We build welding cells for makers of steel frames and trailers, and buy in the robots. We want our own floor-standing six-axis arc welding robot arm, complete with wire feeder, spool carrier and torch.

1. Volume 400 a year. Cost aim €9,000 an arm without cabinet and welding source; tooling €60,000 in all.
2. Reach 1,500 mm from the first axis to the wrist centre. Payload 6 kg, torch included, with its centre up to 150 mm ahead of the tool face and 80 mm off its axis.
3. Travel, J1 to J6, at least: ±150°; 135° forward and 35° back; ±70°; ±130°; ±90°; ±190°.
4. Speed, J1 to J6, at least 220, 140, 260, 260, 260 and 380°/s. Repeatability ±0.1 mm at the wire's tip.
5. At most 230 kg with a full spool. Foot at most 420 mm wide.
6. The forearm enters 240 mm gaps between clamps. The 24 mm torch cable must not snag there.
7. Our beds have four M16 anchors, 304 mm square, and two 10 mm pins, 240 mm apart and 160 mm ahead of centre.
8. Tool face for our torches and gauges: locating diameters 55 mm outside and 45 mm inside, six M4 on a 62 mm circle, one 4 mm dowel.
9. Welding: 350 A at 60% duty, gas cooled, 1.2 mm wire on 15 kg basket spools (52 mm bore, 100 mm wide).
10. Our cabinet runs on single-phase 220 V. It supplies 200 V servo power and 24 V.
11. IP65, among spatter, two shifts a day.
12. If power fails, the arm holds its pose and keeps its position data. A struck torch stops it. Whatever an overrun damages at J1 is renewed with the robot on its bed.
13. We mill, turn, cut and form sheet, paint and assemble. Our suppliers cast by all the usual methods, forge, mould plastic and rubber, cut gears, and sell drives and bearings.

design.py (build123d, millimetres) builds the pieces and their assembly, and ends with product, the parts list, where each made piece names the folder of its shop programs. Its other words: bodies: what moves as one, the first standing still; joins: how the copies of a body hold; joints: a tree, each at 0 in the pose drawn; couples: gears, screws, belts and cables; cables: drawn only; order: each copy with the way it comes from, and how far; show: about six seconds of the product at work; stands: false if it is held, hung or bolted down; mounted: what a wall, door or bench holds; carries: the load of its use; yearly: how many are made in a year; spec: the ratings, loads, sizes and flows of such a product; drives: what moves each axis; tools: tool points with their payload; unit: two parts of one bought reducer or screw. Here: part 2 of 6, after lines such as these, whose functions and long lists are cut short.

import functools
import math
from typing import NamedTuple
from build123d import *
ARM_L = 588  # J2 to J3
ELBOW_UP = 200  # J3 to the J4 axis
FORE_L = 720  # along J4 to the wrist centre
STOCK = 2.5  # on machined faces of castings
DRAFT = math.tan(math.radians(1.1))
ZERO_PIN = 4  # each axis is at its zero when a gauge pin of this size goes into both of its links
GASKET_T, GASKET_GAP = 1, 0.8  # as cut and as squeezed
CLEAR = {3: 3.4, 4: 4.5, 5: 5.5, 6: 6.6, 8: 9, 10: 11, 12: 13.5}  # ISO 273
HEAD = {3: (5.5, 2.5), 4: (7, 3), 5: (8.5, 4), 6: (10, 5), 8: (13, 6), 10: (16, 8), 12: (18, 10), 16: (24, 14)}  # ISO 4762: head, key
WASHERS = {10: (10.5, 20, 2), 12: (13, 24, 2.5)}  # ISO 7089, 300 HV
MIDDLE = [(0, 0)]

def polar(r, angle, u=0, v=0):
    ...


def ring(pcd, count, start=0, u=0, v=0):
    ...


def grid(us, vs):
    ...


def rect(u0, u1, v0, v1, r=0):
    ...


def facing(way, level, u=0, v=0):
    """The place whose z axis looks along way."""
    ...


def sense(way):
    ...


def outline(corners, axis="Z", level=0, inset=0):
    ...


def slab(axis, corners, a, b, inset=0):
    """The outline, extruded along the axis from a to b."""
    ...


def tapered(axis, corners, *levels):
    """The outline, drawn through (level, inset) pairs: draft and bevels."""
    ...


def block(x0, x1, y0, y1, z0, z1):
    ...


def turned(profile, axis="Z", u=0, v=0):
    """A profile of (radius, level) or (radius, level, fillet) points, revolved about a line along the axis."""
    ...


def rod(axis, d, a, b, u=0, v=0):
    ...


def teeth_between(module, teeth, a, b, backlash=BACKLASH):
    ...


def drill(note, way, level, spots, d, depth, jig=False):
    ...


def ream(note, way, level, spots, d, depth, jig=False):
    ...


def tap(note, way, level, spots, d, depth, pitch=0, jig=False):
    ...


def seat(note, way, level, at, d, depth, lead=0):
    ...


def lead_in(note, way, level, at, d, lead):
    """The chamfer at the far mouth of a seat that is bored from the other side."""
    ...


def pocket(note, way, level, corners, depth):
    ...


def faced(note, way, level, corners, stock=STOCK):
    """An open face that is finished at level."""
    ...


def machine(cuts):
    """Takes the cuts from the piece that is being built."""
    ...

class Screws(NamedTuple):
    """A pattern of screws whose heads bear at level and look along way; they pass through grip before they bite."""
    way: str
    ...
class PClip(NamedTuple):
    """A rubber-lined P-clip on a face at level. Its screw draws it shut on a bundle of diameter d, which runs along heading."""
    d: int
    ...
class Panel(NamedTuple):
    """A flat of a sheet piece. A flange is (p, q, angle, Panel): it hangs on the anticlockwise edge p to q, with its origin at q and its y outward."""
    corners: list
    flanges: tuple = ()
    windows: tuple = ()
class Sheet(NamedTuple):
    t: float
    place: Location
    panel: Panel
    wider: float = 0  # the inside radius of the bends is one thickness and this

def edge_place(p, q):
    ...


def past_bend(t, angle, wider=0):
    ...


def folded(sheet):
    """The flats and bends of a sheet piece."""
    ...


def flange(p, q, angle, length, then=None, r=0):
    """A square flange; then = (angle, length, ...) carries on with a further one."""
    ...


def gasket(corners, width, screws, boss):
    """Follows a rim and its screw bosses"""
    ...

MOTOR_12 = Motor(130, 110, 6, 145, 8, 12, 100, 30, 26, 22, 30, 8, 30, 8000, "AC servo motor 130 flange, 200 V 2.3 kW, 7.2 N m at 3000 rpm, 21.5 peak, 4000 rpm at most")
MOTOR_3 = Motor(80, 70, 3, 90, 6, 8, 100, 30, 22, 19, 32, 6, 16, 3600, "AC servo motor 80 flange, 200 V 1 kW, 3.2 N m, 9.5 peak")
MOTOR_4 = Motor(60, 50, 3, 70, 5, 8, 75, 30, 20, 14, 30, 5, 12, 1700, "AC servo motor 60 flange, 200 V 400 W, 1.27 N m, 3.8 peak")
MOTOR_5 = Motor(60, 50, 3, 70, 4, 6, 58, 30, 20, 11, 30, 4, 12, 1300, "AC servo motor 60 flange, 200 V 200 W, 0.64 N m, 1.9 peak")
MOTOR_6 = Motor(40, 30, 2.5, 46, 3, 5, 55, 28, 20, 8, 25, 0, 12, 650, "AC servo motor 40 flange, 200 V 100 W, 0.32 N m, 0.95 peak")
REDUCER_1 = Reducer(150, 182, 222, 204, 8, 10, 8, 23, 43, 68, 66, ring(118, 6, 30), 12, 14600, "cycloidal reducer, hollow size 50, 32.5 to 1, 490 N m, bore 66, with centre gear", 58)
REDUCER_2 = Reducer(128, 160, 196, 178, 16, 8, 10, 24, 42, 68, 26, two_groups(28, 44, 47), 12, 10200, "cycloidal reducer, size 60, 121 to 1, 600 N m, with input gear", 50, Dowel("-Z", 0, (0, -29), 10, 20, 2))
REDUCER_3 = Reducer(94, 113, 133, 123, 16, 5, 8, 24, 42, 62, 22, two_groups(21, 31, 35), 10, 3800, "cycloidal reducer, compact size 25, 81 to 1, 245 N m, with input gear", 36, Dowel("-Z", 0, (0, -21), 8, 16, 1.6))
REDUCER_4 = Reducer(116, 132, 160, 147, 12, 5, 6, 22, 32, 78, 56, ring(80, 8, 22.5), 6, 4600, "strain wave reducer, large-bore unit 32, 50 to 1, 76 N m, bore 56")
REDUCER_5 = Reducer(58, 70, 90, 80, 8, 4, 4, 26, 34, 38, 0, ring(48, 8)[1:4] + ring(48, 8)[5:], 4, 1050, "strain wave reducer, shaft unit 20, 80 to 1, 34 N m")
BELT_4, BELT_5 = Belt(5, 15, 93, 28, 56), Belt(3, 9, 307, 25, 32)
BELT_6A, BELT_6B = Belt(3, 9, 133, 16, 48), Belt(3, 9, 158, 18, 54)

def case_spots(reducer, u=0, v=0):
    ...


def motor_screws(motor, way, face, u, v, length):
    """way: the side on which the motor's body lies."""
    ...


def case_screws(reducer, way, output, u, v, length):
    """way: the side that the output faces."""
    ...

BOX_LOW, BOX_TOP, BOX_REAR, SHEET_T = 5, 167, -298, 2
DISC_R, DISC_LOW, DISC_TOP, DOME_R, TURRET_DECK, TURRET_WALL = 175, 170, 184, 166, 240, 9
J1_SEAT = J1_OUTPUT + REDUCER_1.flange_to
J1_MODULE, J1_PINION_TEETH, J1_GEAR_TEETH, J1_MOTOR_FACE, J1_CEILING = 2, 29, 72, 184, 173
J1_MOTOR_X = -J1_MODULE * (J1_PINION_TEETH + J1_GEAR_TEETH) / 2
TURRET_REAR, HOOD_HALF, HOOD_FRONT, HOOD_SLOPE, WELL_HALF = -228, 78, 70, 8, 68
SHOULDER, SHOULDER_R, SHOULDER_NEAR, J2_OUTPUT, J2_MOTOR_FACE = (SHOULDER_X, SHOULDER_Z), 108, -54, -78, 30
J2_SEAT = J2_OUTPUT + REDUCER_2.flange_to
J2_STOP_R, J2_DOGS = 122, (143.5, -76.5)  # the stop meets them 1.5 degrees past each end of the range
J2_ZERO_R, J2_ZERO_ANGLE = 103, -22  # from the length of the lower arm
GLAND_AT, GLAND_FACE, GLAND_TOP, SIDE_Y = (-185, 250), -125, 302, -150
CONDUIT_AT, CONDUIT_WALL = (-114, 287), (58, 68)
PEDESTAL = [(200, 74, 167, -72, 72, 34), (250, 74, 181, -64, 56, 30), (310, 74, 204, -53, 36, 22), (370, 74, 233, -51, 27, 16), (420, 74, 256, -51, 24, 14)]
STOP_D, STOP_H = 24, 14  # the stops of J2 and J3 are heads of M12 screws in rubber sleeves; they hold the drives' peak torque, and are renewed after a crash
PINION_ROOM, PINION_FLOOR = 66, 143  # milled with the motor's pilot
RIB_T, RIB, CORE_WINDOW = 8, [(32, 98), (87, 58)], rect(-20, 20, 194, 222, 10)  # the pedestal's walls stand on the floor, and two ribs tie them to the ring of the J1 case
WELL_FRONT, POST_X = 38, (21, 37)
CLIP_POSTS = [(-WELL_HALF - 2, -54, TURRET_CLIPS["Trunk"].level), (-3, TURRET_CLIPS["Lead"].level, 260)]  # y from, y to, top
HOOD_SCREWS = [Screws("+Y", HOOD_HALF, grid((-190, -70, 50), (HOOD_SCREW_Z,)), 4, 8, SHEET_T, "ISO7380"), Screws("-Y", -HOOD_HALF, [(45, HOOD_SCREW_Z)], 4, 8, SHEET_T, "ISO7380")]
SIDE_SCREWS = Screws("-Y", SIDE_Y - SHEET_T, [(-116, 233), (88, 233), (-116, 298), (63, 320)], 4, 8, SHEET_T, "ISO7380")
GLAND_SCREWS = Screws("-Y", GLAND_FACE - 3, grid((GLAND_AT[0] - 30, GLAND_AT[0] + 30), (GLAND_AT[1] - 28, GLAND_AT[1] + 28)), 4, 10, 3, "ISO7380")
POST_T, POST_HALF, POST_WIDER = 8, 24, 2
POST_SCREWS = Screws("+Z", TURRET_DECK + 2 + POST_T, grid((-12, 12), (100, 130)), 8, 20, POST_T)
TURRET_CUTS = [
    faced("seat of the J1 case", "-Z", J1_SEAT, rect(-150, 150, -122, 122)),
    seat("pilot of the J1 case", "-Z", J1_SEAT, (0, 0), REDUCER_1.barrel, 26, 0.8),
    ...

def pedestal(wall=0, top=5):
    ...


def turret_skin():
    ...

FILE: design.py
@functools.cache
def turret_rooms():
    gx, gz = GLAND_AT
    cored, floor = REDUCER_1.barrel / 2 - STOCK, J1_MOTOR_FACE
    with BuildPart() as upper:  # well of the J1 motor, with the hollows of dome and pedestal
        add(turned([(0, floor), (DOME_R - TURRET_WALL, floor, 5), (DOME_R - TURRET_WALL - 2, TURRET_DECK - TURRET_WALL, 16), (0, TURRET_DECK - TURRET_WALL)]))
        add(slab("Z", rect(-POST_HALF - 3, POST_HALF + 3, 86, 170, 5), TURRET_DECK - 18, TURRET_DECK), mode=Mode.SUBTRACT)
        add(block(-170, 170, -170, SIDE_Y + 11, floor - 1, TURRET_DECK), mode=Mode.SUBTRACT)
        add([pedestal(), slab("Z", rect(*PEDESTAL[0][1:]), floor - 1, PEDESTAL[0][0])], mode=Mode.SUBTRACT)
        add([slab("Z", [(x, side * y, RIB_T / 2, "round") for x, y in RIB], floor - 1, TURRET_DECK) for side in (-1, 1)], mode=Mode.SUBTRACT)
        add(slab("X", CORE_WINDOW, WELL_FRONT, 100))
        add(slab("Z", rect(*PEDESTAL[0][1:]), floor, PEDESTAL[0][0], TURRET_WALL + 1))
        add(slab("Z", rect(TURRET_REAR + TURRET_WALL, WELL_FRONT, -WELL_HALF, WELL_HALF, 6), floor + 8, TURRET_DECK + 5))
        add(slab("Z", rect(J1_MOTOR_X - WELL_HALF, 0, -WELL_HALF, WELL_HALF, 6), floor, floor + 9))
        add(slab("Z", rect(J1_MOTOR_X - 65, J1_MOTOR_X + 65, -65, 65, 10), floor - 1, floor + STOCK), mode=Mode.SUBTRACT)
        add(pedestal(TURRET_WALL + 1, 4) - rod("Y", 2 * SHOULDER_R - 4, -80, 80, *SHOULDER))
        add([block(POST_X[0], WELL_FRONT + 2, y0, y1, TURRET_DECK - TURRET_WALL, top) for y0, y1, top in CLIP_POSTS], mode=Mode.SUBTRACT)
    with BuildPart() as lower:  # J1 gear chamber
        add(turned([(0, J1_SEAT - 10), (cored, J1_SEAT - 10), (cored, J1_CEILING, 5), (28, J1_CEILING), (28, floor + 5), (0, floor + 5)]))
        add(rod("Z", PINION_ROOM - 2 * STOCK, PINION_FLOOR + STOCK, floor + 5, J1_MOTOR_X, 0))
    shoulder = turned([(0, SHOULDER_NEAR - 5), (96, SHOULDER_NEAR - 5), (96, J2_SEAT - STOCK), (REDUCER_2.barrel / 2 - STOCK, J2_SEAT - STOCK), (REDUCER_2.barrel / 2 - STOCK, J2_SEAT + 28 - STOCK),
                       (MOTOR_12.pilot / 2 - STOCK, J2_SEAT + 28 - STOCK), (MOTOR_12.pilot / 2 - STOCK, J2_MOTOR_FACE + 8), (0, J2_MOTOR_FACE + 8)], "Y", *SHOULDER)
    with BuildPart() as gland:
        add(slab("X", rect(GLAND_FACE + 8, -HOOD_HALF - 8, TURRET_DECK + 1, 294, 4), gx, gx + 62))
        add(slab("X", rect(GLAND_FACE + 14, -HOOD_HALF - 9, 201, TURRET_DECK + 8, 4), gx - 32, gx + 38))
        add(slab("Y", rect(gx - 25, gx + 25, gz - 23, gz + 23, 8), GLAND_FACE - 3, -HOOD_HALF - 9))
    return upper.part, lower.part, shoulder, gland.part, rod("X", 42, CONDUIT_WALL[0] - 1, CONDUIT_WALL[1] + 1, *CONDUIT_AT)


def make_turret():
    with BuildPart() as turret:
        add(turret_skin())
        for room in turret_rooms():
            add(room, mode=Mode.SUBTRACT)
        machine(TURRET_CUTS)
    return turret.part


PINION_PROUD = 0.3  # past the end of the shaft, so that the end washer clamps the pinion on the shaft's shoulder
PINION_FROM, PINION_TO = 12, MOTOR_12.shaft_l + PINION_PROUD  # from the motor's face
J1_PINION = [(MOTOR_12.shaft / 2 + 0.01, 7.5), (MOTOR_12.shaft / 2 + 0.5, 7), (19.5, 7), (20, 7.5), (20, PINION_FROM), (J1_MODULE * (J1_PINION_TEETH + 2) / 2, PINION_FROM),
             (J1_MODULE * (J1_PINION_TEETH + 2) / 2, PINION_TO), (MOTOR_12.shaft / 2 + 0.01, PINION_TO)]


def key_top(motor):
    return motor.shaft / 2 + (round(0.4 * motor.key, 1) if motor.key else -0.5)


def keyway(motor, a, b):
    return block(0, key_top(motor) + 0.2, -motor.key / 2 - 0.01, motor.key / 2 + 0.01, a, b)


def make_j1_pinion():
    with BuildPart() as pinion:
        add(turned(J1_PINION))
        add(teeth_between(J1_MODULE, J1_PINION_TEETH, 0, PINION_TO + 1), mode=Mode.INTERSECT)
        add(keyway(MOTOR_12, 0, PINION_TO + 1), mode=Mode.SUBTRACT)
    return pinion.part


STOP = [(HEAD[12][0] / 2 - 0.4, 0), (STOP_D / 2, 0), (STOP_D / 2 - 0.3, STOP_H, 1.5), (HEAD[12][0] / 2 - 0.15, STOP_H)]


def make_stop_buffer():
    """Stretched over the knurled head of its screw"""
    with BuildPart() as buffer:
        add(turned(STOP))
    return buffer.part


HOOD_ORIGIN, HOOD_BEVEL = (-208, 338), 19  # rear end of the top, outside; width of the bevels
HOOD_NOTCHES = {-1: (-50, 32, 304), 1: (-22, 34, 312)}  # x from, x to, top: the cables cross to the side cover, and the J2 leads leave


def hood_sheet():
    t, slope, k45 = SHEET_T, math.radians(HOOD_SLOPE), math.sqrt(0.5)
    place = Location((HOOD_ORIGIN[0], 0, HOOD_ORIGIN[1]), (0, -HOOD_SLOPE, 0)) * Rot(180, 0, 0)  # the flat lies inside up
    half = HOOD_HALF - 2 * t - HOOD_BEVEL * k45
    top = (HOOD_FRONT - 2 * t - HOOD_ORIGIN[0]) / math.cos(slope)

    def wall(at, heights):
        """The corners of an upright wall that hangs at the place at; heights: (x or y, z) along its outline."""
        flat = at.inverse()
        across_y = abs(Plane(at).z_dir.Y) > 0.9
        return [tuple((flat * Pos((u, at.position.Y, z) if across_y else (at.position.X, u, z))).position)[:2] for u, z in heights]

    low, flanges = TURRET_DECK + 0.5, []
    for p, q, near in (((0, -half), (top, -half), False), ((top, half), (0, half), True)):
        a, b = (-12, top) if near else (0, top + 12)
        strip = [(0, 0), (top, 0), (b, HOOD_BEVEL), (a, HOOD_BEVEL)]
        at = place * edge_place(p, q) * past_bend(t, 45) * edge_place(strip[2], strip[3]) * past_bend(t, 45)
        ends = [(TURRET_REAR + t + 0.4, 305), (TURRET_REAR + t + 0.4, low), (HOOD_FRONT - t - 0.4, low), (HOOD_FRONT - t - 0.4, 350)]
        x0, x1, high = HOOD_NOTCHES[-1 if near else 1]
        ends[2:2] = [(x0, low), (x0, high), (x1, high), (x1, low)]
        side = [(0, 0), (b - a, 0), *wall(at, ends[::-1] if near else ends)]
        flanges.append((p, q, 45, Panel(strip, ((strip[2], strip[3], 45, Panel(side)),))))
    bevel = (HOOD_ORIGIN[0] - TURRET_REAR - 2 * t * (1 - math.sin(slope))) / k45
    strip = [(0, 0), (2 * half, 0), (2 * half + 12, bevel), (-12, bevel)]
    at = place * edge_place((0, half), (0, -half)) * past_bend(t, 45 - HOOD_SLOPE) * edge_place(strip[2], strip[3]) * past_bend(t, 45)
    drop, wide = at.position.Z - low, HOOD_HALF - t - 0.4 - half
    rear = [(0, 0), (2 * half + 24, 0), (2 * half + 12 + wide, 3), (2 * half + 12 + wide, drop), (12 - wide, drop), (12 - wide, 3)]
    flanges.append(((0, half), (0, -half), 45 - HOOD_SLOPE, Panel(strip, ((strip[2], strip[3], 45, Panel(rear)),))))
    drop = (place * edge_place((top, -half), (top, half)) * past_bend(t, 90 + HOOD_SLOPE)).position.Z - low
    front = [(0, 0), (2 * half, 0), (2 * half + wide, wide), (2 * half + wide, drop), (-wide, drop), (-wide, wide)]
    flanges.append(((top, -half), (top, half), 90 + HOOD_SLOPE, Panel(front)))
    return Sheet(t, place, Panel(rect(0, top, -half, half), tuple(flanges)))


HOOD_CUTS = [screws.holes() for screws in HOOD_SCREWS] + [drill("spare fixing hole above the gland block", "-Y", -HOOD_HALF, [(-140, 309)], CLEAR[4], SHEET_T)]


def make_motor_hood():
    with BuildPart() as hood:
        add(folded(hood_sheet()))
        machine(HOOD_CUTS)
    return hood.part


def side_sheet():
    rear_top, front_top = (-124.5, 305), (72, 330)
    roof = flange(front_top, rear_top, -90, -SIDE_Y - HOOD_HALF - SHEET_T - 1)
    return Sheet(SHEET_T, facing("-Y", SIDE_Y), Panel([(-124.5, 225, 2), (98, 225, 2), (95, 280, 90), front_top, rear_top], (roof,)))


SIDE_CUTS = [SIDE_SCREWS.holes()]


def make_side_cover():
    with BuildPart() as cover:
        add(folded(side_sheet()))
        machine(SIDE_CUTS)
    return cover.part


GLAND_CUTS = [GLAND_SCREWS.holes(), drill("M32 gland", "-Y", GLAND_FACE - 3, [GLAND_AT], 32.4, 3)]


def gland_sheet():
    return Sheet(3, facing("-Y", GLAND_FACE), Panel(rect(GLAND_AT[0] - 37, GLAND_AT[0] + 37, GLAND_AT[1] - 35, GLAND_AT[1] + 35, 6)))


def make_gland_plate():
    with BuildPart() as plate:
        add(folded(gland_sheet()))
        machine(GLAND_CUTS)
    return plate.part


# ---------------------------------------------------------------- spool stand
SPOOL_AT, SPOOL_PLATE_Y, SPOOL_PLATE_T, SPOOL_ARM, SPOOL_ARM_ANGLE, SPOOL_ARM_HALF = (0, 471), 205, 5, 190, 147, 49
SPOOL_Y, SPOOL_W, SPOOL_D, SPOOL_BORE = 224, 100, 324, 52
SPOOL_BACK = SPOOL_PLATE_Y + SPOOL_PLATE_T
PLATE_SCREWS = Screws("+Y", SPOOL_BACK, grid((-12, 12), (SPOOL_AT[1] - 41,)), 6, 12, SPOOL_PLATE_T)
HUB_SCREWS = Screws("-Y", SPOOL_PLATE_Y, ring(74, 3, 90, *SPOOL_AT), 8, 16, SPOOL_PLATE_T)
POST_CUTS = [POST_SCREWS.holes(), PLATE_SCREWS.tapped(True, POST_T), drill("hole for a cable tie", "+Y", SPOOL_PLATE_Y, [(-11, 384)], 9, POST_T, True)]
SPOOL_PLATE_CUTS = [PLATE_SCREWS.holes(), HUB_SCREWS.holes(), drill("hub screw", "-Y", SPOOL_PLATE_Y, [SPOOL_AT], 13, SPOOL_PLATE_T)]


def post_sheet():
    end, top = SPOOL_PLATE_Y - 2 * POST_T - POST_WIDER, TURRET_DECK + 2
    upright = flange((POST_HALF, end), (-POST_HALF, end), 90, SPOOL_AT[1] - 29 - top - 2 * POST_T - POST_WIDER, r=3)
    return Sheet(POST_T, Pos(0, 0, top), Panel([(-POST_HALF, 88, 3), (POST_HALF, 88, 3), (POST_HALF, end), (-POST_HALF, end)], (upright,)), POST_WIDER)


def make_spool_post():
    with BuildPart() as post:
        add(folded(post_sheet()))
        machine(POST_CUTS)
    return post.part


def spool_arm(along, across):
    return polar(across, SPOOL_ARM_ANGLE + 90, *polar(along, SPOOL_ARM_ANGLE, *SPOOL_AT))


HOSE_INLET_Y = SPOOL_Y + SPOOL_W / 2
BUSH_T, BUSH_D, BUSH_HOLE, BUSH_BORE = 2, 54, 30.4, 24.2
OUTLET_ALONG, OUTLET_GRIP = SPOOL_ARM + 2 * SPOOL_PLATE_T + BUSH_T, SPOOL_PLATE_T + 2 * BUSH_T
OUTLET_BUSH = [(BUSH_BORE / 2, 0), (BUSH_D / 2, 0), (BUSH_D / 2, BUSH_T), (BUSH_HOLE / 2 - 0.2, BUSH_T), (BUSH_HOLE / 2 - 0.2, OUTLET_GRIP / 2 - 0.6), (BUSH_HOLE / 2 - 0.6, OUTLET_GRIP / 2 - 0.2), (BUSH_BORE / 2, OUTLET_GRIP / 2 - 0.2)]
HOSE_OUTLET = Plane((spool_arm(OUTLET_ALONG, 0)[0], HOSE_INLET_Y, spool_arm(OUTLET_ALONG, 0)[1]), x_dir=(0, 1, 0),
                    z_dir=(polar(1, SPOOL_ARM_ANGLE)[0], 0, polar(1, SPOOL_ARM_ANGLE)[1])).location


def spool_plate_sheet():
    (u, v), p, q = SPOOL_AT, spool_arm(SPOOL_ARM, -SPOOL_ARM_HALF), spool_arm(SPOOL_ARM, SPOOL_ARM_HALF)
    reach = HOSE_INLET_Y - SPOOL_BACK - SPOOL_PLATE_T
    eye = [(SPOOL_ARM_HALF - 0.05, reach, BUSH_HOLE / 2, "round"), (SPOOL_ARM_HALF + 0.05, reach, BUSH_HOLE / 2, "round")]
    guide = Panel([(0, 0), (2 * SPOOL_ARM_HALF, 0), (2 * SPOOL_ARM_HALF, reach + 30, 5), (0, reach + 30, 5)], (), (eye,))
    corners = [(u - 64, v - 52, 3), (u + 64, v - 52, 3), (u + 64, v + 46, 3), spool_arm(4, -SPOOL_ARM_HALF), p, q, spool_arm(44.5, SPOOL_ARM_HALF)]
    return Sheet(SPOOL_PLATE_T, facing("-Y", SPOOL_BACK), Panel(corners, ((p, q, -90, guide),)))


def make_spool_plate():
    with BuildPart() as plate:
        add(folded(spool_plate_sheet()))
        machine(SPOOL_PLATE_CUTS)
    return plate.part


def make_outlet_bush():
    """One from each side of the spool plate: they keep the hose outlet and its nut, which the live wire rubs, off the steel"""
    with BuildPart() as bush:
        add(turned(OUTLET_BUSH))
    return bush.part


# ================================================================ lower arm (frame ARM: x up the arm, z to its rear)
ARM_PARTING, ARM_WALL, ARM_OUT = -118, 8, -172
ARM_J2_FACE, ARM_J3_FACE, J3_OUTPUT = -70, -92, -97
ARM_SIDE = [(0, 0, 96, "round"), (175, -53, 700), (470, -35, 380), (ARM_L, 0, 74, "round"), (400, 87, 2000)]
ARM_PLAN = [(-110, -138), (25, -138, 200), (142, ARM_OUT, 130), (465, ARM_OUT, 130), (560, -153, 200), (680, -153),
            (680, ARM_J3_FACE + STOCK), (490, ARM_J3_FACE + STOCK, 200), (420, -100, 200), (270, -100, 250), (150, ARM_J2_FACE + STOCK, 80), (-110, ARM_J2_FACE + STOCK)]
SHOULDER_POCKET, SHOULDER_FLOOR = [(0, 0, 77, "round"), (114, -34, 22), (110, 58, 22)], -96
ELBOW_POCKET, ELBOW_FLOOR = [(ARM_L, 0, 54, "round"), (464, 46, 16), (462, -14, 16)], -113
J3_STOP_AT, J3_ZERO_R = polar(89, 70, ARM_L, 0), 85
CLIP_SPOTS, WELD_D = [(172, 42), (298, 45), (440, 40)], 20
# The output screws are drawn to 55 kN (J2) and 38 kN (J3), 180 MPa under their washers; friction then carries 2,500 and 1,250 N m.
J2_OUTPUT_SCREWS = Screws("-Y", SHOULDER_FLOOR - 4, REDUCER_2.spots, 12, 40, J2_OUTPUT - SHOULDER_FLOOR + 4, washer=WASHERS[12][2])
J3_OUTPUT_SCREWS = Screws("-Y", ELBOW_FLOOR - 4, [(ARM_L + u, v) for u, v in REDUCER_3.spots], 10, 35, J3_OUTPUT - ELBOW_FLOOR + 4, washer=WASHERS[10][2])
J2_STOP_SCREW = Screws("+Y", ARM_J2_FACE, [(J2_STOP_R, 0)], 12, 16, 0)
J3_STOP_SCREW = Screws("+Y", ARM_J3_FACE, [J3_STOP_AT], 12, 16, 0)
CLIP_SCREWS = Screws("-Y", ARM_OUT - 1.5, [(x, z + v) for x, z in CLIP_SPOTS for v in (-18, 18)], 4, 8, 1.5, "ISO7380")
CONDUIT_D = 34
CONDUIT_CLIP = PClip(CONDUIT_D, "-Y", ELBOW_FLOOR, (479, 20), 180)  # below it the conduit is free to swing and slide in the duct as J2 turns
ARM_DOWELS = [reducer.dowel._replace(way="-Y", level=face, at=(x, -reducer.dowel.at[1])) for reducer, face, x in ((REDUCER_2, J2_OUTPUT, 0), (REDUCER_3, J3_OUTPUT, ARM_L))]
ARM_PLUGS = [(SHOULDER_FLOOR, (-REDUCER_2.cranks, 0)), (ELBOW_FLOOR, (ARM_L + REDUCER_3.cranks, 0))]
ARM_CUTS = [
    faced("shoulder face", "+Y", ARM_J2_FACE, rect(-105, 175, -105, 105)),
    faced("elbow face", "+Y", ARM_J3_FACE, rect(455, 670, -100, 105)),
    seat("pilot of the J2 output", "+Y", ARM_J2_FACE, (0, 0), REDUCER_2.output, ARM_J2_FACE - J2_OUTPUT, 0.8),
    seat("pilot of the J3 output", "+Y", ARM_J3_FACE, (ARM_L, 0), REDUCER_3.output, ARM_J3_FACE - J3_OUTPUT, 0.8),
    J2_STOP_SCREW.tapped(), J3_STOP_SCREW.tapped(), *[dowel.easy(True) for dowel in ARM_DOWELS], CONDUIT_CLIP.screw().tapped(True),
    ream("hole for the J2 zeroing pin", "+Y", ARM_J2_FACE, [polar(J2_ZERO_R, J2_ZERO_ANGLE)], ZERO_PIN, ARM_J2_FACE - SHOULDER_FLOOR),
    ream("hole for the J3 zeroing pin", "+Y", ARM_J3_FACE, [(ARM_L, -J3_ZERO_R)], ZERO_PIN, ARM_J3_FACE - ARM_PARTING + 2),
    J2_OUTPUT_SCREWS.sunk(SHOULDER_FLOOR - 8, 25), J2_OUTPUT_SCREWS.holes(), J3_OUTPUT_SCREWS.sunk(ELBOW_FLOOR - 8, 20.5), J3_OUTPUT_SCREWS.holes(),
    *[tap("grease drain", "-Y", floor, [at], 10, 18, 1) for floor, at in ARM_PLUGS], CLIP_SCREWS.tapped(True, ARM_WALL)]


def bent_beam(wall, edge):
    """The side outline, with draft both ways from the parting, cut to the plan and rounded along its edges."""
    with BuildPart() as beam:
        add(tapered("Y", ARM_SIDE, (ARM_PARTING - 70, wall + 70 * DRAFT), (ARM_PARTING, wall), (ARM_PARTING + 70, wall + 70 * DRAFT)) if not wall else slab("Y", ARM_SIDE, -190, -50, wall + 0.5))
        add(slab("Z", ARM_PLAN, -120, 120, wall), mode=Mode.INTERSECT)
        caps = [f for f in beam.faces() if abs(f.normal_at().Y) > 0.7]
        rims = [e for e in beam.edges() if sum(e in f.edges() for f in caps) == 1]
        fillet([e for e in rims if e.center().Y < ARM_PARTING], edge)
        fillet([e for e in beam.edges() if any(e.is_same(r) for r in rims) and e.center().Y > ARM_PARTING], 0.65 * edge)
    return beam.part


@functools.cache
def arm_skin():
    with BuildPart() as arm:
        add(bent_beam(0, 15))
        add(turned([(0, ARM_PARTING - 6), (12.5, ARM_PARTING - 6, 2), (13, ARM_PARTING), (12.4, ARM_J3_FACE + STOCK), (0, ARM_J3_FACE + STOCK)], "Y", *J3_STOP_AT))  # lug of the J3 stop
        add(tapered("Y", rect(J3_STOP_AT[0] - 14, J3_STOP_AT[0] + 8, 55, J3_STOP_AT[1], 2), (ARM_PARTING - 4, 0.3), (ARM_PARTING, 0), (ARM_J3_FACE + STOCK, 0.6)))
        add(tapered("Y", rect(ARM_L - 8, ARM_L + 8, -J3_ZERO_R - 6, -58, 2), (ARM_PARTING - 2, 0.2), (ARM_PARTING, 0), (ARM_J3_FACE + STOCK, 0.6)))  # zeroing lug of J3
    return arm.part


def arm_pocket(corners, floor, screws, boss, hub):
    with BuildPart() as room:
        add(tapered("Y", corners, (floor, 1.5), (ARM_OUT - 12, -0.5)))
        fillet(room.faces().sort_by(Axis.Y)[-1].edges(), 3)
        add(turned([(0, floor + 1), (hub + 1, floor + 1), (hub - 3, floor - 3, 3), (0, floor - 3)], "Y", *corners[0][:2]), mode=Mode.SUBTRACT)
        for group in (screws.spots[:3], screws.spots[3:]):
            group = sorted(group, reverse=group[0][1] > 0)
            add(tapered("Y", [(u, v, boss, "round") for u, v in group], (floor + 2, 0), (floor - 8, 0.5)), mode=Mode.SUBTRACT)
    return room.part


@functools.cache
def arm_rooms():
    with BuildPart() as duct:  # the conduit runs up in here
        add(bent_beam(ARM_WALL, 7))
        add(slab("Z", [(90, -200), (500, -200), (500, ELBOW_FLOOR - 1), (430, ELBOW_FLOOR - 1), (330, -60), (160, -60), (140, SHOULDER_FLOOR - 1), (90, SHOULDER_FLOOR - 1)], -120, 120), mode=Mode.INTERSECT)
    return duct.part, arm_pocket(SHOULDER_POCKET, SHOULDER_FLOOR, J2_OUTPUT_SCREWS, 16, 25), arm_pocket(ELBOW_POCKET, ELBOW_FLOOR, J3_OUTPUT_SCREWS, 13, 16)


def make_lower_arm():
    with BuildPart() as arm:
        add(arm_skin())
        for room in arm_rooms():
            add(room, mode=Mode.SUBTRACT)
        machine(ARM_CUTS)
    return arm.part


# ================================================================ elbow (frame ELBOW: on J3, x along the forearm)
J4_AT = (0, ELBOW_UP)
J3_SEAT, J3_MOTOR_FACE, ELBOW_FAR, J3_RING_R = J3_OUTPUT + REDUCER_3.flange_to, 16, 45, 80
J3_WEB = -2  # inner face of the wall that carries the J3 motor
J3_DOGS = {65: (-21, 9), 255: (-9, 21)}  # angle and flanks; the stop meets them 1.5 degrees past each end of the range
BELT_CASE_REAR, BELT_WALL, J4_PLATE_X, J4_MOTOR_FACE, BARREL_R, BARREL_FRONT, J4_OUTPUT = 50, 107, 114, 122, 92, 222, 228
J4_SEAT, J4_BELT_X, J4_MOTOR_Y = J4_OUTPUT - REDUCER_4.flange_to, 97, BELT_4.centres()
PAD_Z, BOX_Y, ELBOW_WALL, WAIST_R, WAIST_END = 82, -135, 7, 82, 118
ELBOW_SIDE = [(0, 0, J3_RING_R, "round"), (98, -42, 25), (153, 46, 10), (176, 50, 10), (186, 135, 5), (92, 150, 5), (80, 78, 30)]
NECK_SWELL = [(92, -44, 7), (150, 50, 10), (173, 54, 8), (179, 118), (112, 118), (114, 45, 150)]
PAD_SIDE = [(-138, PAD_Z + STOCK), (-138, 38, 6), (-98, 14, 40), (-74, -24), (0, 0), (40, PAD_Z + STOCK)]
BELT_CASE = [(0, ELBOW_UP, 73, "round"), (170, ELBOW_UP - 38, 14), (170, ELBOW_UP + 38, 14)]
CABLE_BOX = [(114, 101, 14), (193, 110, 14), (213, 232, 14), (200, 258, 14), (86, 259, 14), (64, 232, 12), (94, 178, 80)]
COVER_APEX, COVER_TOP, COVER_LIP, CONDUIT_HOLE = (150, 208), -178, BOX_Y - 6, (147, 140)
REAR_PLATE_T, REAR_HOLE = 4, 56
J4_PULLEY_WAY = 52  # the motor's pulley goes in here; its plate covers the hole wherever it stands in its slots
J3_CASE_SCREWS = case_screws(REDUCER_3, "-Y", J3_OUTPUT, 0, 0, 30)
J3_MOTOR_SCREWS = motor_screws(MOTOR_3, "+Y", J3_MOTOR_FACE, 0, 0, 20)
J4_CASE_SCREWS = case_screws(REDUCER_4, "+X", J4_OUTPUT, *J4_AT, 20)
J4_MOTOR_SCREWS = motor_screws(MOTOR_4, "+X", J4_MOTOR_FACE, J4_MOTOR_Y, ELBOW_UP, 14)
J4_PLATE_SCREWS = Screws("+X", J4_MOTOR_FACE, grid((J4_MOTOR_Y - 18, J4_MOTOR_Y + 18), (ELBOW_UP - 42, ELBOW_UP + 42)), 5, 16, J4_MOTOR_FACE - J4_PLATE_X)
J4_PLATE_EDGE, JACK_LUG = J4_MOTOR_Y + 31, (163, 172)
JACK_SCREW = Screws("+Y", JACK_LUG[1] + 6, [(J4_PLATE_X + 4, ELBOW_UP + 34)], 4, 30, JACK_LUG[1] + 6 - J4_PLATE_EDGE, "ISO4017")
J4_INPUT_END, J4_INPUT_D = J4_BELT_X + 9, 74
J4_PULLEY_SCREWS = Screws("-X", J4_BELT_X - 9, ring(65, 6, 0, *J4_AT), 4, 25, 18)
REAR_SCREWS = Screws("-X", BELT_CASE_REAR - GASKET_GAP - REAR_PLATE_T, [(y, ELBOW_UP + side * z) for side in (-1, 1) for y, z in ((-45, 50), (30, 61), (105, 46), (160, 30))], 4, 12,
                     GASKET_GAP + REAR_PLATE_T, "ISO7380")
ELBOW_COVER_SCREWS = Screws("-Y", BOX_Y - 5, [(78, 234), (203, 231), (185, 122), (119, 113)], 4, 12, 5)
BRACKET_T = 3
BRACKET_SCREWS = Screws("+Z", PAD_Z + BRACKET_T, grid((-120, -62), (-26, 26)), 6, 14, BRACKET_T)
J3_PLUG = (0, 50)
JUNCTION_SCREWS = Screws("-Y", -BARREL_R - 4, grid((178,), (188, 212)), 4, 12, 4)  # hold the harness connectors
LEAD_EXIT, LEAD_EXIT_D = (130, 76), 32  # way to the J3 and J4 motors and the feeder
EXIT_WAYS = list(zip((7, 5, 6, 5, 6, 6, 6), (*MIDDLE, *ring(19, 6, -60))))  # diameter and place of each lead in the grommet: J3 and J4, power and encoder, then gas, air and control
GRIP = 0.9  # a sealing grommet is so much a side larger than its hole, and smaller than what it holds, which squeezes it by a tenth
GUARD_X, GUARD_Y, GUARD_END, GUARD_LUG, TIE_X, TIE_T, TIE_W = 79, -50, 130, 9, 109, 1.2, 3.6
GUARD_LEADS = [9 + 5.2 * k for k in range(4)]  # the J5 and J6 leads lie side by side on the guard, so far above J4

GUARD_SCREWS = Screws("-X", GUARD_X - SHEET_T, grid((-6,), (ELBOW_UP - 57, ELBOW_UP + 57)), 4, 10, SHEET_T, "ISO7380")
J4_ZERO_Y, J4_MARK_HOLES, J4_NOTCH = -87, (-9, 9), rect(BARREL_FRONT - 4, BARREL_FRONT + 6, -2.5, 2.5, 1.5)
ELBOW_CUTS = [
    seat("seat of the J3 flange", "-Y", J3_SEAT - STOCK, (0, 0), 156, STOCK),
    seat("pilot of the J3 case", "-Y", J3_SEAT, (0, 0), REDUCER_3.barrel, 25, 0.8),
    J3_CASE_SCREWS.tapped(), ream("hole for the J3 zeroing pin", "-Y", J3_OUTPUT + 9, [(J3_ZERO_R, 0)], ZERO_PIN, 8),
    tap("threads in the J4 mark", "-Y", -BARREL_R - 2, [(BARREL_FRONT - 5, ELBOW_UP + v) for v in J4_MARK_HOLES], 3, 6, jig=True),
    tap("threads in the J3 mark", "-Y", J3_OUTPUT + 9, grid((J3_ZERO_R + 1,), (-13, 7.5)), 3, 6, jig=True),
    drill("holes for cable ties", "-Y", -6, grid((-119, -108), (60,)), 4, 12, True),
    faced("face of the cable box", "-Y", BOX_Y, rect(55, 222, 92, 268)), ELBOW_COVER_SCREWS.tapped(), JUNCTION_SCREWS.tapped(True),
    seat("face of the J3 motor", "+Y", J3_MOTOR_FACE + STOCK, (0, 0), 116, STOCK),
    seat("pilot of the J3 motor", "-Y", J3_WEB - 1, (0, 0), MOTOR_3.pilot, J3_MOTOR_FACE - J3_WEB + 2), lead_in("pilot of the J3 motor", "+Y", J3_MOTOR_FACE, (0, 0), MOTOR_3.pilot, 0.5),
    J3_MOTOR_SCREWS.tapped(True), tap("J3 grease fill", "+Y", J3_MOTOR_FACE, [J3_PLUG], 10, 10, 1, True), drill("J3 grease way", "+Y", J3_MOTOR_FACE, [J3_PLUG], 5, 23, True),
    seat("bore of the lead grommet", "+Y", ELBOW_FAR, LEAD_EXIT, LEAD_EXIT_D, ELBOW_WALL + 1), GUARD_SCREWS.tapped(True),
    drill("hole for the tension screw", "+Y", JACK_LUG[1], JACK_SCREW.spots, CLEAR[4], JACK_LUG[1] - JACK_LUG[0], True),
    faced("front face", "+X", BARREL_FRONT, rect(-100, 100, ELBOW_UP - 100, ELBOW_UP + 100)),
    seat("room for the J4 flange", "+X", BARREL_FRONT, J4_AT, REDUCER_4.flange + 2, BARREL_FRONT - J4_SEAT),
    seat("pilot of the J4 case", "+X", J4_SEAT, J4_AT, REDUCER_4.barrel, 26, 0.8),
    J4_CASE_SCREWS.tapped(), ream("hole for the J4 zeroing pin", "+X", BARREL_FRONT, [(J4_ZERO_Y, ELBOW_UP)], ZERO_PIN, 8),
    pocket("seat of the J4 motor plate", "+X", J4_PLATE_X + STOCK, rect(BARREL_R + 0.5, JACK_LUG[0], ELBOW_UP - 66, ELBOW_UP + 66, 10.5), STOCK),
    J4_PLATE_SCREWS.tapped(True),
    faced("face of the belt case", "-X", BELT_CASE_REAR, rect(-78, 175, ELBOW_UP - 78, ELBOW_UP + 78)), REAR_SCREWS.tapped(),
    pocket("feeder pad", "+Z", PAD_Z + STOCK, rect(-150, -8, -56, 56, 10.5), STOCK), BRACKET_SCREWS.tapped()]


def j4_notch():
    """Runs across both pads of the J4 mark; its halves line up at zero."""
    return tapered("Y", J4_NOTCH, (-BARREL_R - 3, 0), (-BARREL_R - 0.5, 0.3))


@functools.cache
def elbow_skin():
    with BuildPart() as elbow:
        add(slab("Y", ELBOW_SIDE, J3_SEAT - STOCK, ELBOW_FAR))
        fillet(elbow.faces().sort_by(Axis.Y)[-1].edges(), 4)
        add(slab("Y", PAD_SIDE, -ELBOW_FAR + 1, ELBOW_FAR - 5))  # feeder pad on its gusset
        add([slab("Y", [(-129, 68, 4), (-129, 43, 4), (-88, 20, 4), (-56, 68, 4)], a, b) for a, b in ((-50, -6), (6, 50))], mode=Mode.SUBTRACT)
        add(turned([(0, 78), (WAIST_R, 78, 6), (WAIST_R, WAIST_END), (BARREL_R, WAIST_END, 3), (BARREL_R, BARREL_FRONT + STOCK), (0, BARREL_FRONT + STOCK)], "X", *J4_AT))
        fillet(elbow.edges(Select.NEW), 5)
        add(tapered("Y", NECK_SWELL, (J3_SEAT - STOCK + 0.5, 0), (J3_SEAT - STOCK - 4, 6)))  # stiffens the front of the neck
        add(slab("X", BELT_CASE, BELT_CASE_REAR - STOCK, BELT_WALL + 2))
        add(slab("X", rect(50, JACK_LUG[1], ELBOW_UP - 54, ELBOW_UP + 54, 8), BELT_WALL - 8, J4_PLATE_X + STOCK))  # wall of the J4 motor
        add(block(BELT_WALL, J4_MOTOR_FACE + 3, *JACK_LUG, ELBOW_UP + 26, ELBOW_UP + 42))
        add(slab("Z", rect(119, 165, -26, 26, 5), ELBOW_UP + 80, ELBOW_UP + 98))  # pad for a valve
        add(slab("Y", CABLE_BOX, BOX_Y - STOCK, -40))
        add(slab("Y", rect(206, BARREL_FRONT + STOCK, ELBOW_UP - 14, ELBOW_UP + 14), -BARREL_R - 2, -80))  # zero mark of J4
        add(j4_notch().moved(Pos(0, 0, ELBOW_UP)), mode=Mode.SUBTRACT)
        add(slab("Y", rect(79, J3_ZERO_R + 7, -18, 12, 2), J3_OUTPUT + 9, J3_SEAT))  # zeroing pad of J3
        for angle, (a, b) in J3_DOGS.items():
            add(slab("Y", rect(79, 99, a, b, 3), J3_OUTPUT + 9, J3_SEAT).moved(Rot(0, -angle, 0)))
            add(slab("Y", [(68, a - 12), (100, a - 1, 4), (100, b + 1, 4), (68, b + 12)], J3_SEAT - STOCK, -28).moved(Rot(0, -angle, 0)))  # its buttress on the ring
    return elbow.part


@functools.cache
def elbow_rooms():
    cored = REDUCER_4.barrel / 2 - STOCK
    with BuildPart() as barrel:  # barrel, belt case, cable box and neck are one hollow
        add(turned([(0, 84), (74, 84, 3), (74, 124), (BARREL_R - 9, 128, 3), (BARREL_R - 9, 166, 3), (cored, J4_SEAT - 25), (cored, J4_SEAT + STOCK), (78, J4_SEAT + STOCK),
                    (78, BARREL_FRONT + 10), (0, BARREL_FRONT + 10)], "X", *J4_AT))
        add(slab("X", BELT_CASE, BELT_CASE_REAR - 10, BELT_WALL, ELBOW_WALL - 1))
        add([rod("X", 12, BELT_CASE_REAR - 12, BELT_CASE_REAR + 20, *at) for at in REAR_SCREWS.spots], mode=Mode.SUBTRACT)
        add(rod("X", J4_PULLEY_WAY, BELT_WALL - 2, J4_PLATE_X + 6, J4_MOTOR_Y, ELBOW_UP))
        add(slab("Y", [(92, 20, 8), (112, 4, 8), (147, 55, 12), (166, 60, 8), (166, 140, 5), (106, 140, 5), (84, 62, 20)], J3_SEAT + ELBOW_WALL - 2, ELBOW_FAR - ELBOW_WALL))
        add(rod("Y", LEAD_EXIT_D - 2 * STOCK, 0, ELBOW_FAR + 5, *LEAD_EXIT))
        add([slab("X", [(y, z, 6, "round"), (y, z + math.copysign(18, z - ELBOW_UP), 8, "round")], GUARD_X, GUARD_X + GUARD_LUG) for y, z in GUARD_SCREWS.spots], mode=Mode.SUBTRACT)  # lugs of the pulley guard
        add(slab("Y", rect(112, 165, 160, 240, 10), -100, -50))
        with BuildPart(mode=Mode.ADD):
            add(slab("Y", CABLE_BOX, BOX_Y - 10, -62, ELBOW_WALL - 1))
            add([rod("X", 2 * WAIST_R - 1, 40, 230, *J4_AT), rod("X", 2 * BARREL_R - 1, WAIST_END, 230, *J4_AT)], mode=Mode.SUBTRACT)  # the box's floor follows the barrel, for an even wall
            add(slab("Y", rect(170, 186, 180, 220, 3), -BARREL_R, -60), mode=Mode.SUBTRACT)
            add([rod("Y", 13, BOX_Y - 12, -60, *at) for at in ELBOW_COVER_SCREWS.spots], mode=Mode.SUBTRACT)
    case, pilot = REDUCER_3.barrel / 2 - STOCK, MOTOR_3.pilot / 2 - STOCK
    drive = turned([(0, J3_SEAT - 8), (case, J3_SEAT - 8), (case, J3_WEB, 5), (pilot, J3_WEB), (pilot, J3_MOTOR_FACE + STOCK), (60, J3_MOTOR_FACE + STOCK, 2),
                    (68, ELBOW_FAR + 5), (0, ELBOW_FAR + 5)], "Y")
    return barrel.part, drive


def make_elbow_housing():
    with BuildPart() as elbow:
        add(elbow_skin())
        for room in elbow_rooms():
            add(room, mode=Mode.SUBTRACT)
        machine(ELBOW_CUTS)
    return elbow.part


def pyramid(wall):
    """The faceted crown of the elbow cover."""
    (u, v), shrink = COVER_APEX, 0.3
    top = [(u + (c[0] - u) * shrink, v + (c[1] - v) * shrink, c[2] * shrink + 2) for c in CABLE_BOX]
    rim = BOX_Y + STOCK + 2 * bool(wall)
    return Solid.make_loft([outline(CABLE_BOX, "Y", rim, wall), outline(CABLE_BOX, "Y", COVER_LIP + 0.6 * wall, wall + 0.3), outline(top, "Y", COVER_TOP + wall, 0.2 * wall)], ruled=True)


GROMMET_D, GROMMET_WALL = 42, 10  # ribs in its bore lock in the conduit's corrugations and seal it; both are drawn smooth
COVER_SLOPE = 27  # of the facet that takes the conduit
COVER_GROMMET = Location((CONDUIT_HOLE[0], -160.5, CONDUIT_HOLE[1]), (90 + COVER_SLOPE, 0, 0))
ELBOW_COVER_CUTS = [faced("rim", "+Y", BOX_Y - GASKET_GAP, rect(55, 222, 92, 268), STOCK + GASKET_GAP), ELBOW_COVER_SCREWS.sunk(BOX_Y - 22, 11), ELBOW_COVER_SCREWS.holes()]


@functools.cache
def elbow_cover_skin():
    with BuildPart() as cover:
        add(pyramid(0))
        add(Solid.make_loft([Wire.make_circle(26).moved(COVER_GROMMET), Wire.make_circle(28).moved(facing("-Y", COVER_LIP, *CONDUIT_HOLE))], ruled=True))  # boss of the grommet
    return cover.part


@functools.cache
def elbow_cover_room():
    with BuildPart() as room:
        add(pyramid(4.5))
        add([Solid.make_cone(8.5, 9.5, 30, Plane(facing("-Y", BOX_Y + 6, *at))) for at in ELBOW_COVER_SCREWS.spots], mode=Mode.SUBTRACT)
    return room.part


def make_elbow_cover():
    with BuildPart() as cover:
        add(elbow_cover_skin())
        add(elbow_cover_room(), mode=Mode.SUBTRACT)
        add(rod("Z", GROMMET_D, -12, 4).moved(COVER_GROMMET), mode=Mode.SUBTRACT)
        machine(ELBOW_COVER_CUTS)
    return cover.part


REAR_CUTS = [REAR_SCREWS.holes(), drill("way of the torch cable", "-X", REAR_SCREWS.level, [J4_AT], REAR_HOLE, REAR_PLATE_T)]


def rear_sheet():
    return Sheet(REAR_PLATE_T, facing("+X", REAR_SCREWS.level), Panel(BELT_CASE))


def make_rear_plate():
    with BuildPart() as plate:
        add(folded(rear_sheet()))
        machine(REAR_CUTS)
    return plate.part


def make_rear_gasket():
    return gasket(BELT_CASE, ELBOW_WALL - 1, REAR_SCREWS, 12)


def make_elbow_gasket():
    return gasket(CABLE_BOX, ELBOW_WALL - 1, ELBOW_COVER_SCREWS, 13)


TIE_SPAN = (GUARD_LEADS[0] - 2.5, GUARD_LEADS[-1] + 2.5)
GUARD_CUTS = [GUARD_SCREWS.holes(), drill("way of the sleeve", "-X", GUARD_SCREWS.level, [J4_AT], 57, SHEET_T),
              drill("holes for the tie", "+Y", GUARD_Y, grid((TIE_X,), (ELBOW_UP + TIE_SPAN[0] - TIE_T, ELBOW_UP + TIE_SPAN[1] + TIE_T)), 4.5, SHEET_T)]


def guard_sheet():
    t, (u, v), low, high = SHEET_T, (GUARD_SCREWS.spots[1][0], GUARD_SCREWS.spots[1][1] - ELBOW_UP), -20, 36
    edge = GUARD_Y + t
    wall = Panel([(0, 0), (high - low, 0), (high - low, GUARD_END - GUARD_X - t, 5), (0, GUARD_END - GUARD_X - t, 5)])
    corners = [(edge, high), (edge, low), (edge + 6, low), (u, -v, 6, "round"), (42, -30, 10), (42, 30, 10), (u, v, 6, "round"), (edge + 10, high)]
    return Sheet(t, facing("+X", GUARD_SCREWS.level, *J4_AT), Panel(corners, (((edge, high), (edge, low), 90, wall),)))


def make_pulley_guard():
    """Stands between the J4 pulley and the wrist's leads, which are tied to its wall; their loop behind it gives the 9 that J4 draws in"""
    with BuildPart() as guard:
        add(folded(guard_sheet()))
        machine(GUARD_CUTS)
    return guard.part


J4_PLATE = rect(J4_MOTOR_Y - 30, J4_PLATE_EDGE, ELBOW_UP - 52, ELBOW_UP + 52, 5)
J4_PLATE_CUTS = [seat("pilot of the motor", "+X", J4_MOTOR_FACE, (J4_MOTOR_Y, ELBOW_UP), MOTOR_4.pilot, 8, 0.4), J4_MOTOR_SCREWS.tapped(depth=8), J4_PLATE_SCREWS.slots(), JACK_SCREW.tapped(True, 12)]


def make_j4_motor_plate():
    """Slides outward to tension the belt"""
    with BuildPart() as plate:
        add(slab("X", J4_PLATE, J4_PLATE_X, J4_MOTOR_FACE))
        machine(J4_PLATE_CUTS)
    return plate.part


# ---------------------------------------------------------------- wire feeder
FEEDER_X, FEEDER_L, FEEDER_HALF, FEEDER_LOW, FEEDER_TOP, FEEDER_BEVEL, DOOR_T = -177, 322, 78, 120, 332, 25, 1.5
TRAY_T = 3  # the tray's end walls bear the pull and the thrust of the wire
FEEDER_REAR, FEEDER_FRONT, FEEDER_FLOOR, DOOR_LOW = FEEDER_X - FEEDER_L / 2, FEEDER_X + FEEDER_L / 2, FEEDER_LOW + TRAY_T, FEEDER_LOW + 2
LOUVRE, LOUVRE_SPOTS = (68, 12, 6), grid((-85, 0, 85), (157, 178, 265, 286))
FEEDER = Pos(FEEDER_X, 0, 0)
HINGE_X, FOOT_SPOTS = (-79, 79), grid((FEEDER_X - 132, FEEDER_X + 146), (-56, 56))
GAS_Y, GAS_Z, CONTROL_AT, ROLL_X, ROLL_D = -48, 140, (-48, 175), -175, 40
TRAY_SCREWS = Screws("+Z", FEEDER_FLOOR, grid((-160, -60), (-59, 59)), 6, 10, TRAY_T)
RAIL_SCREWS = Screws("+Z", FEEDER_FLOOR, grid((-268, -186), (-60, 60)), 4, 8, TRAY_T, "ISO7380")
DRIVE_SCREWS = Screws("+Z", FEEDER_FLOOR + 6, grid((-225, -125), (-30, 22)), 5, 12, 6)
SERVICE_HOLE, SERVICE_HOLE_D = (-258, 26), 24  # gas, air and control lead come up through the floor
DOOR_SCREWS = [Screws(way, sense(way) * (FEEDER_HALF + DOOR_T), grid((FEEDER_X - 104, FEEDER_X + 104), (134,)), 4, 8, DOOR_T, "ISO7380") for way in ("-Y", "+Y")]
HINGE_SCREWS = Screws("+Z", FEEDER_TOP + 1.5, grid([FEEDER_X + x + u for x in HINGE_X for u in (-9, 9)], (-11, 11)), 3, 5, 1.5, "ISO7380")
WALL_SCREWS = [Screws("+X", FEEDER_FRONT, grid((0,), (ELBOW_UP - 30, ELBOW_UP + 30)), 4, 6, 0, "ISO7380"),
               Screws("-X", FEEDER_REAR, [(0, ELBOW_UP + 35)], 4, 6, 0, "ISO7380")]  # close the threads for a flanged torch adapter and for a hose clip
BRACKET_CUTS = [BRACKET_SCREWS.holes(), TRAY_SCREWS.clinched(BRACKET_T)]
TRAY_CUTS = [TRAY_SCREWS.holes(), RAIL_SCREWS.holes(), DRIVE_SCREWS.clinched(TRAY_T), *[s.clinched(TRAY_T) for s in DOOR_SCREWS + WALL_SCREWS],
             drill("feet", "+Z", FEEDER_FLOOR, FOOT_SPOTS, CLEAR[6], TRAY_T), drill("service grommet", "+Z", FEEDER_FLOOR, [SERVICE_HOLE], SERVICE_HOLE_D, TRAY_T),
             drill("torch socket", "+X", FEEDER_FRONT, [J4_AT], 24.4, TRAY_T), drill("gas outlet", "+X", FEEDER_FRONT, [(GAS_Y, GAS_Z)], 12.4, TRAY_T),
             drill("wire inlet and control socket", "-X", FEEDER_REAR, [J4_AT, CONTROL_AT], 24.4, TRAY_T), drill("gas inlet", "-X", FEEDER_REAR, [(GAS_Y, GAS_Z)], 12.4, TRAY_T)]


def bracket_sheet():
    t, a, b, half = BRACKET_T, -172, -46, 40
    wall = (90, FEEDER_LOW - PAD_Z - 4 * t, (-90, 22))
    return Sheet(t, Pos(0, 0, PAD_Z), Panel(rect(a, b, -half, half), (flange((a, -half), (b, -half), *wall, r=3), flange((b, half), (a, half), *wall, r=3))))


def make_feeder_bracket():
    with BuildPart() as bracket:
        add(folded(bracket_sheet()))
        machine(BRACKET_CUTS)
    return bracket.part


def tray_sheet():
    t = TRAY_T
    a, b, half, high = FEEDER_REAR + 2 * t, FEEDER_FRONT - 2 * t, FEEDER_HALF - 2 * t, FEEDER_TOP - DOOR_T - FEEDER_LOW - 2 * t
    u0, u1, bevel = -2 * t + 0.2, 2 * half + 2 * t - 0.2, FEEDER_BEVEL - 0.5
    end = Panel([(0, 0), (2 * half, 0), (u1, 6), (u1, high - bevel), (u1 - bevel, high), (u0 + bevel, high), (u0, high - bevel), (u0, 6)])
    flanges = (flange((a, -half), (b, -half), 90, 16, r=2), flange((b, half), (a, half), 90, 16, r=2), ((b, -half), (b, half), 90, end), ((a, half), (a, -half), 90, end))
    return Sheet(t, Pos(0, 0, FEEDER_LOW), Panel(rect(a, b, -half, half), flanges))


def make_feeder_tray():
    with BuildPart() as tray:
        add(folded(tray_sheet()))
        machine(TRAY_CUTS)
    return tray.part


def door_sheet():
    """The near door, about the middle of the feeder; the far one is the same, turned round."""
    t, half = DOOR_T, FEEDER_L / 2
    back = 2 * t * math.tan(math.pi / 8)
    top = FEEDER_TOP - FEEDER_BEVEL - back
    roof = flange((half, top), (-half, top), -45, FEEDER_BEVEL * math.sqrt(2) - 2 * back, (-45, FEEDER_HALF + t - FEEDER_BEVEL - back - 0.5))
    return Sheet(t, facing("-Y", -FEEDER_HALF), Panel(rect(-half, half, DOOR_LOW, top), (roof,)))


DOOR_CUTS = [DOOR_SCREWS[0].holes()._replace(spots=[(x - FEEDER_X, z) for x, z in DOOR_SCREWS[0].spots]),
             HINGE_SCREWS.clinched(DOOR_T)._replace(spots=[(x - FEEDER_X, y) for x, y in HINGE_SCREWS.spots if y < 0])]


@functools.cache
def louvre(base):
    long, wide, high = LOUVRE
    return Solid.make_loft([outline([(-wide / 2, base), (wide / 2, base), (wide / 2, base + high)], "X", x) for x in (-long / 2, long / 2)], ruled=True) & \
        slab("Y", [(-long / 2, base), (long / 2, base), (0, base + long / 2)], -wide, wide)


def make_feeder_door():
    sheet = door_sheet()
    with BuildPart() as door:
        add(folded(sheet))
        add([louvre(DOOR_T).moved(sheet.place * Pos(*at)) for at in LOUVRE_SPOTS])
        add([louvre(0).moved(sheet.place * Pos(*at)) for at in LOUVRE_SPOTS], mode=Mode.SUBTRACT)
        machine(DOOR_CUTS)
    return door.part


RAIL_X, RAIL_HALF = -227, 52
RAIL_CUTS = [RAIL_SCREWS.clinched(SHEET_T)._replace(spots=[(x - RAIL_X, y) for x, y in RAIL_SCREWS.spots if y < 0]),
             drill("holes for cable ties", "-Y", -72, grid(range(-40, 41, 16), (102,)), 6, SHEET_T), drill("holes for clips", "-Y", -72, grid(range(-32, 33, 16), (109,)), 3, SHEET_T)]


def rail_sheet():
    edge = -72 + 2 * SHEET_T
    return Sheet(SHEET_T, Pos(0, 0, FEEDER_LOW - SHEET_T), Panel([(-RAIL_HALF, edge), (RAIL_HALF, edge), (RAIL_HALF, -52, 2), (-RAIL_HALF, -52, 2)], (flange((-RAIL_HALF, edge), (RAIL_HALF, edge), -90, 19, r=2),)))


def make_feeder_rail():
    with BuildPart() as rail:
        add(folded(rail_sheet()))
        machine(RAIL_CUTS)
    return rail.part


# ================================================================ forearm (frame FORE: x along J4)
FORE_HALF, FORK_HALF, COVER_OUT, FORE_RIM, FORE_REAR, ROOT_WALL = 80, 44, 104, 5, BARREL_FRONT + 2, 262
J5_AT = (FORE_L, 0)
FORE_SIDE = [(281, -49, 12), (374, -47, 70), (462, -7, 150), (585, -12, 300), (702, -54, 70), (772, -50, 24), (773, 53, 26), (705, 57, 200), (600, 77, 900), (345, 101, 900), (257, 101, 16)]
FORE_COVER_SPOTS = [(346, 93), (479, 81), (616, 66.5), (759, 40), (757, -39), (623, -17.5), (484, -1), (350, -38), (285, -20), (269, 53)]
NEAR_FLOOR, FAR_FLOOR, NEAR_TIP, FAR_TIP, TIP_FROM = -52, 58, -71, 65, 618  # floors of the belt rooms
NEAR_RAMP = (615, 630)  # the near floor rises to the tip along the fork's slant, for an even wall
NEAR_GAP, FAR_GAP, J5_OUTPUT, TUNNEL_TOP, MOTOR_BAY = -60, 58, 32, 24, (274, 432)  # the wrist runs 4 from the cast faces
TUNNEL_OPEN = ROOT_WALL + 14  # from here on the tunnel is open below
J5_BOSS_R, J5_BOSS_FACE = 56, 40  # the boss fills the fork's tip, and leaves a wall of 7 or more round the seat of the reducer's flange
J5_SEAT = J5_OUTPUT + REDUCER_5.flange_from
J5_BELT_ANGLE, J6A_BELT_ANGLE, J6B_BELT_ANGLE = 171.6, 172, 168  # each belt, seen from its larger pulley
J5_MOTOR_AT = polar(BELT_5.centres(), J5_BELT_ANGLE, *J5_AT)
IDLER_AT = polar(BELT_6B.centres(), J6B_BELT_ANGLE, *J5_AT)
J6_MOTOR_AT = polar(BELT_6A.centres(), J6A_BELT_ANGLE, *IDLER_AT)
PLATE_T, IDLER_T, OUTER_BELT, INNER_BELT = 6, 5, 84, 71
J5_ZERO = (40, 45)  # radius and angle; the pin goes in from between the cheeks of the wrist
SUPPORT = (50, 65, 7)  # bearing 61810
SLEEVE_BORE, SLEEVE_D, SLEEVE_REAR, SLEEVE_FRONT = 50, 54, GUARD_X - 6, J4_OUTPUT + 12
TORCH_CABLE_D, SLEEVE_LEADS, SLEEVE_SEAL_T = 24, [polar(19, 123 - 22 * k) for k in range(4)], 3
J4_OUTPUT_SCREWS = Screws("+X", ROOT_WALL, REDUCER_4.spots, 6, 45, ROOT_WALL - J4_OUTPUT)
FORE_COVER_SCREWS = {side: Screws(way, side * (FORE_HALF + 11), FORE_COVER_SPOTS, 4, 20, 11) for side, way in ((-1, "-Y"), (1, "+Y"))}
J5_CASE_SCREWS = Screws("+Y", J5_OUTPUT + REDUCER_5.flange_to, case_spots(REDUCER_5, *J5_AT), 4, 16, REDUCER_5.flange_to - REDUCER_5.flange_from)
J5_PLATE_SCREWS = Screws("+Y", FAR_FLOOR + PLATE_T, [(J5_MOTOR_AT[0] + u, z) for u, z in ((-19, 19), (0, 7), (19, 19))], 4, 12, PLATE_T)
J6_PLATE_SCREWS = Screws("-Y", NEAR_FLOOR - PLATE_T, [(J6_MOTOR_AT[0] + u, z) for u, z in ((-17, 19), (0, 8), (17, 19))], 4, 12, PLATE_T)
IDLER_SCREWS = Screws("-Y", NEAR_FLOOR - IDLER_T, ring(60, 3, 0, *IDLER_AT), 4, 12, IDLER_T)
J5_MOTOR_SCREWS = motor_screws(MOTOR_5, "-Y", FAR_FLOOR, *J5_MOTOR_AT, 12)
J6_MOTOR_SCREWS = motor_screws(MOTOR_6, "+Y", NEAR_FLOOR, *J6_MOTOR_AT, 10)
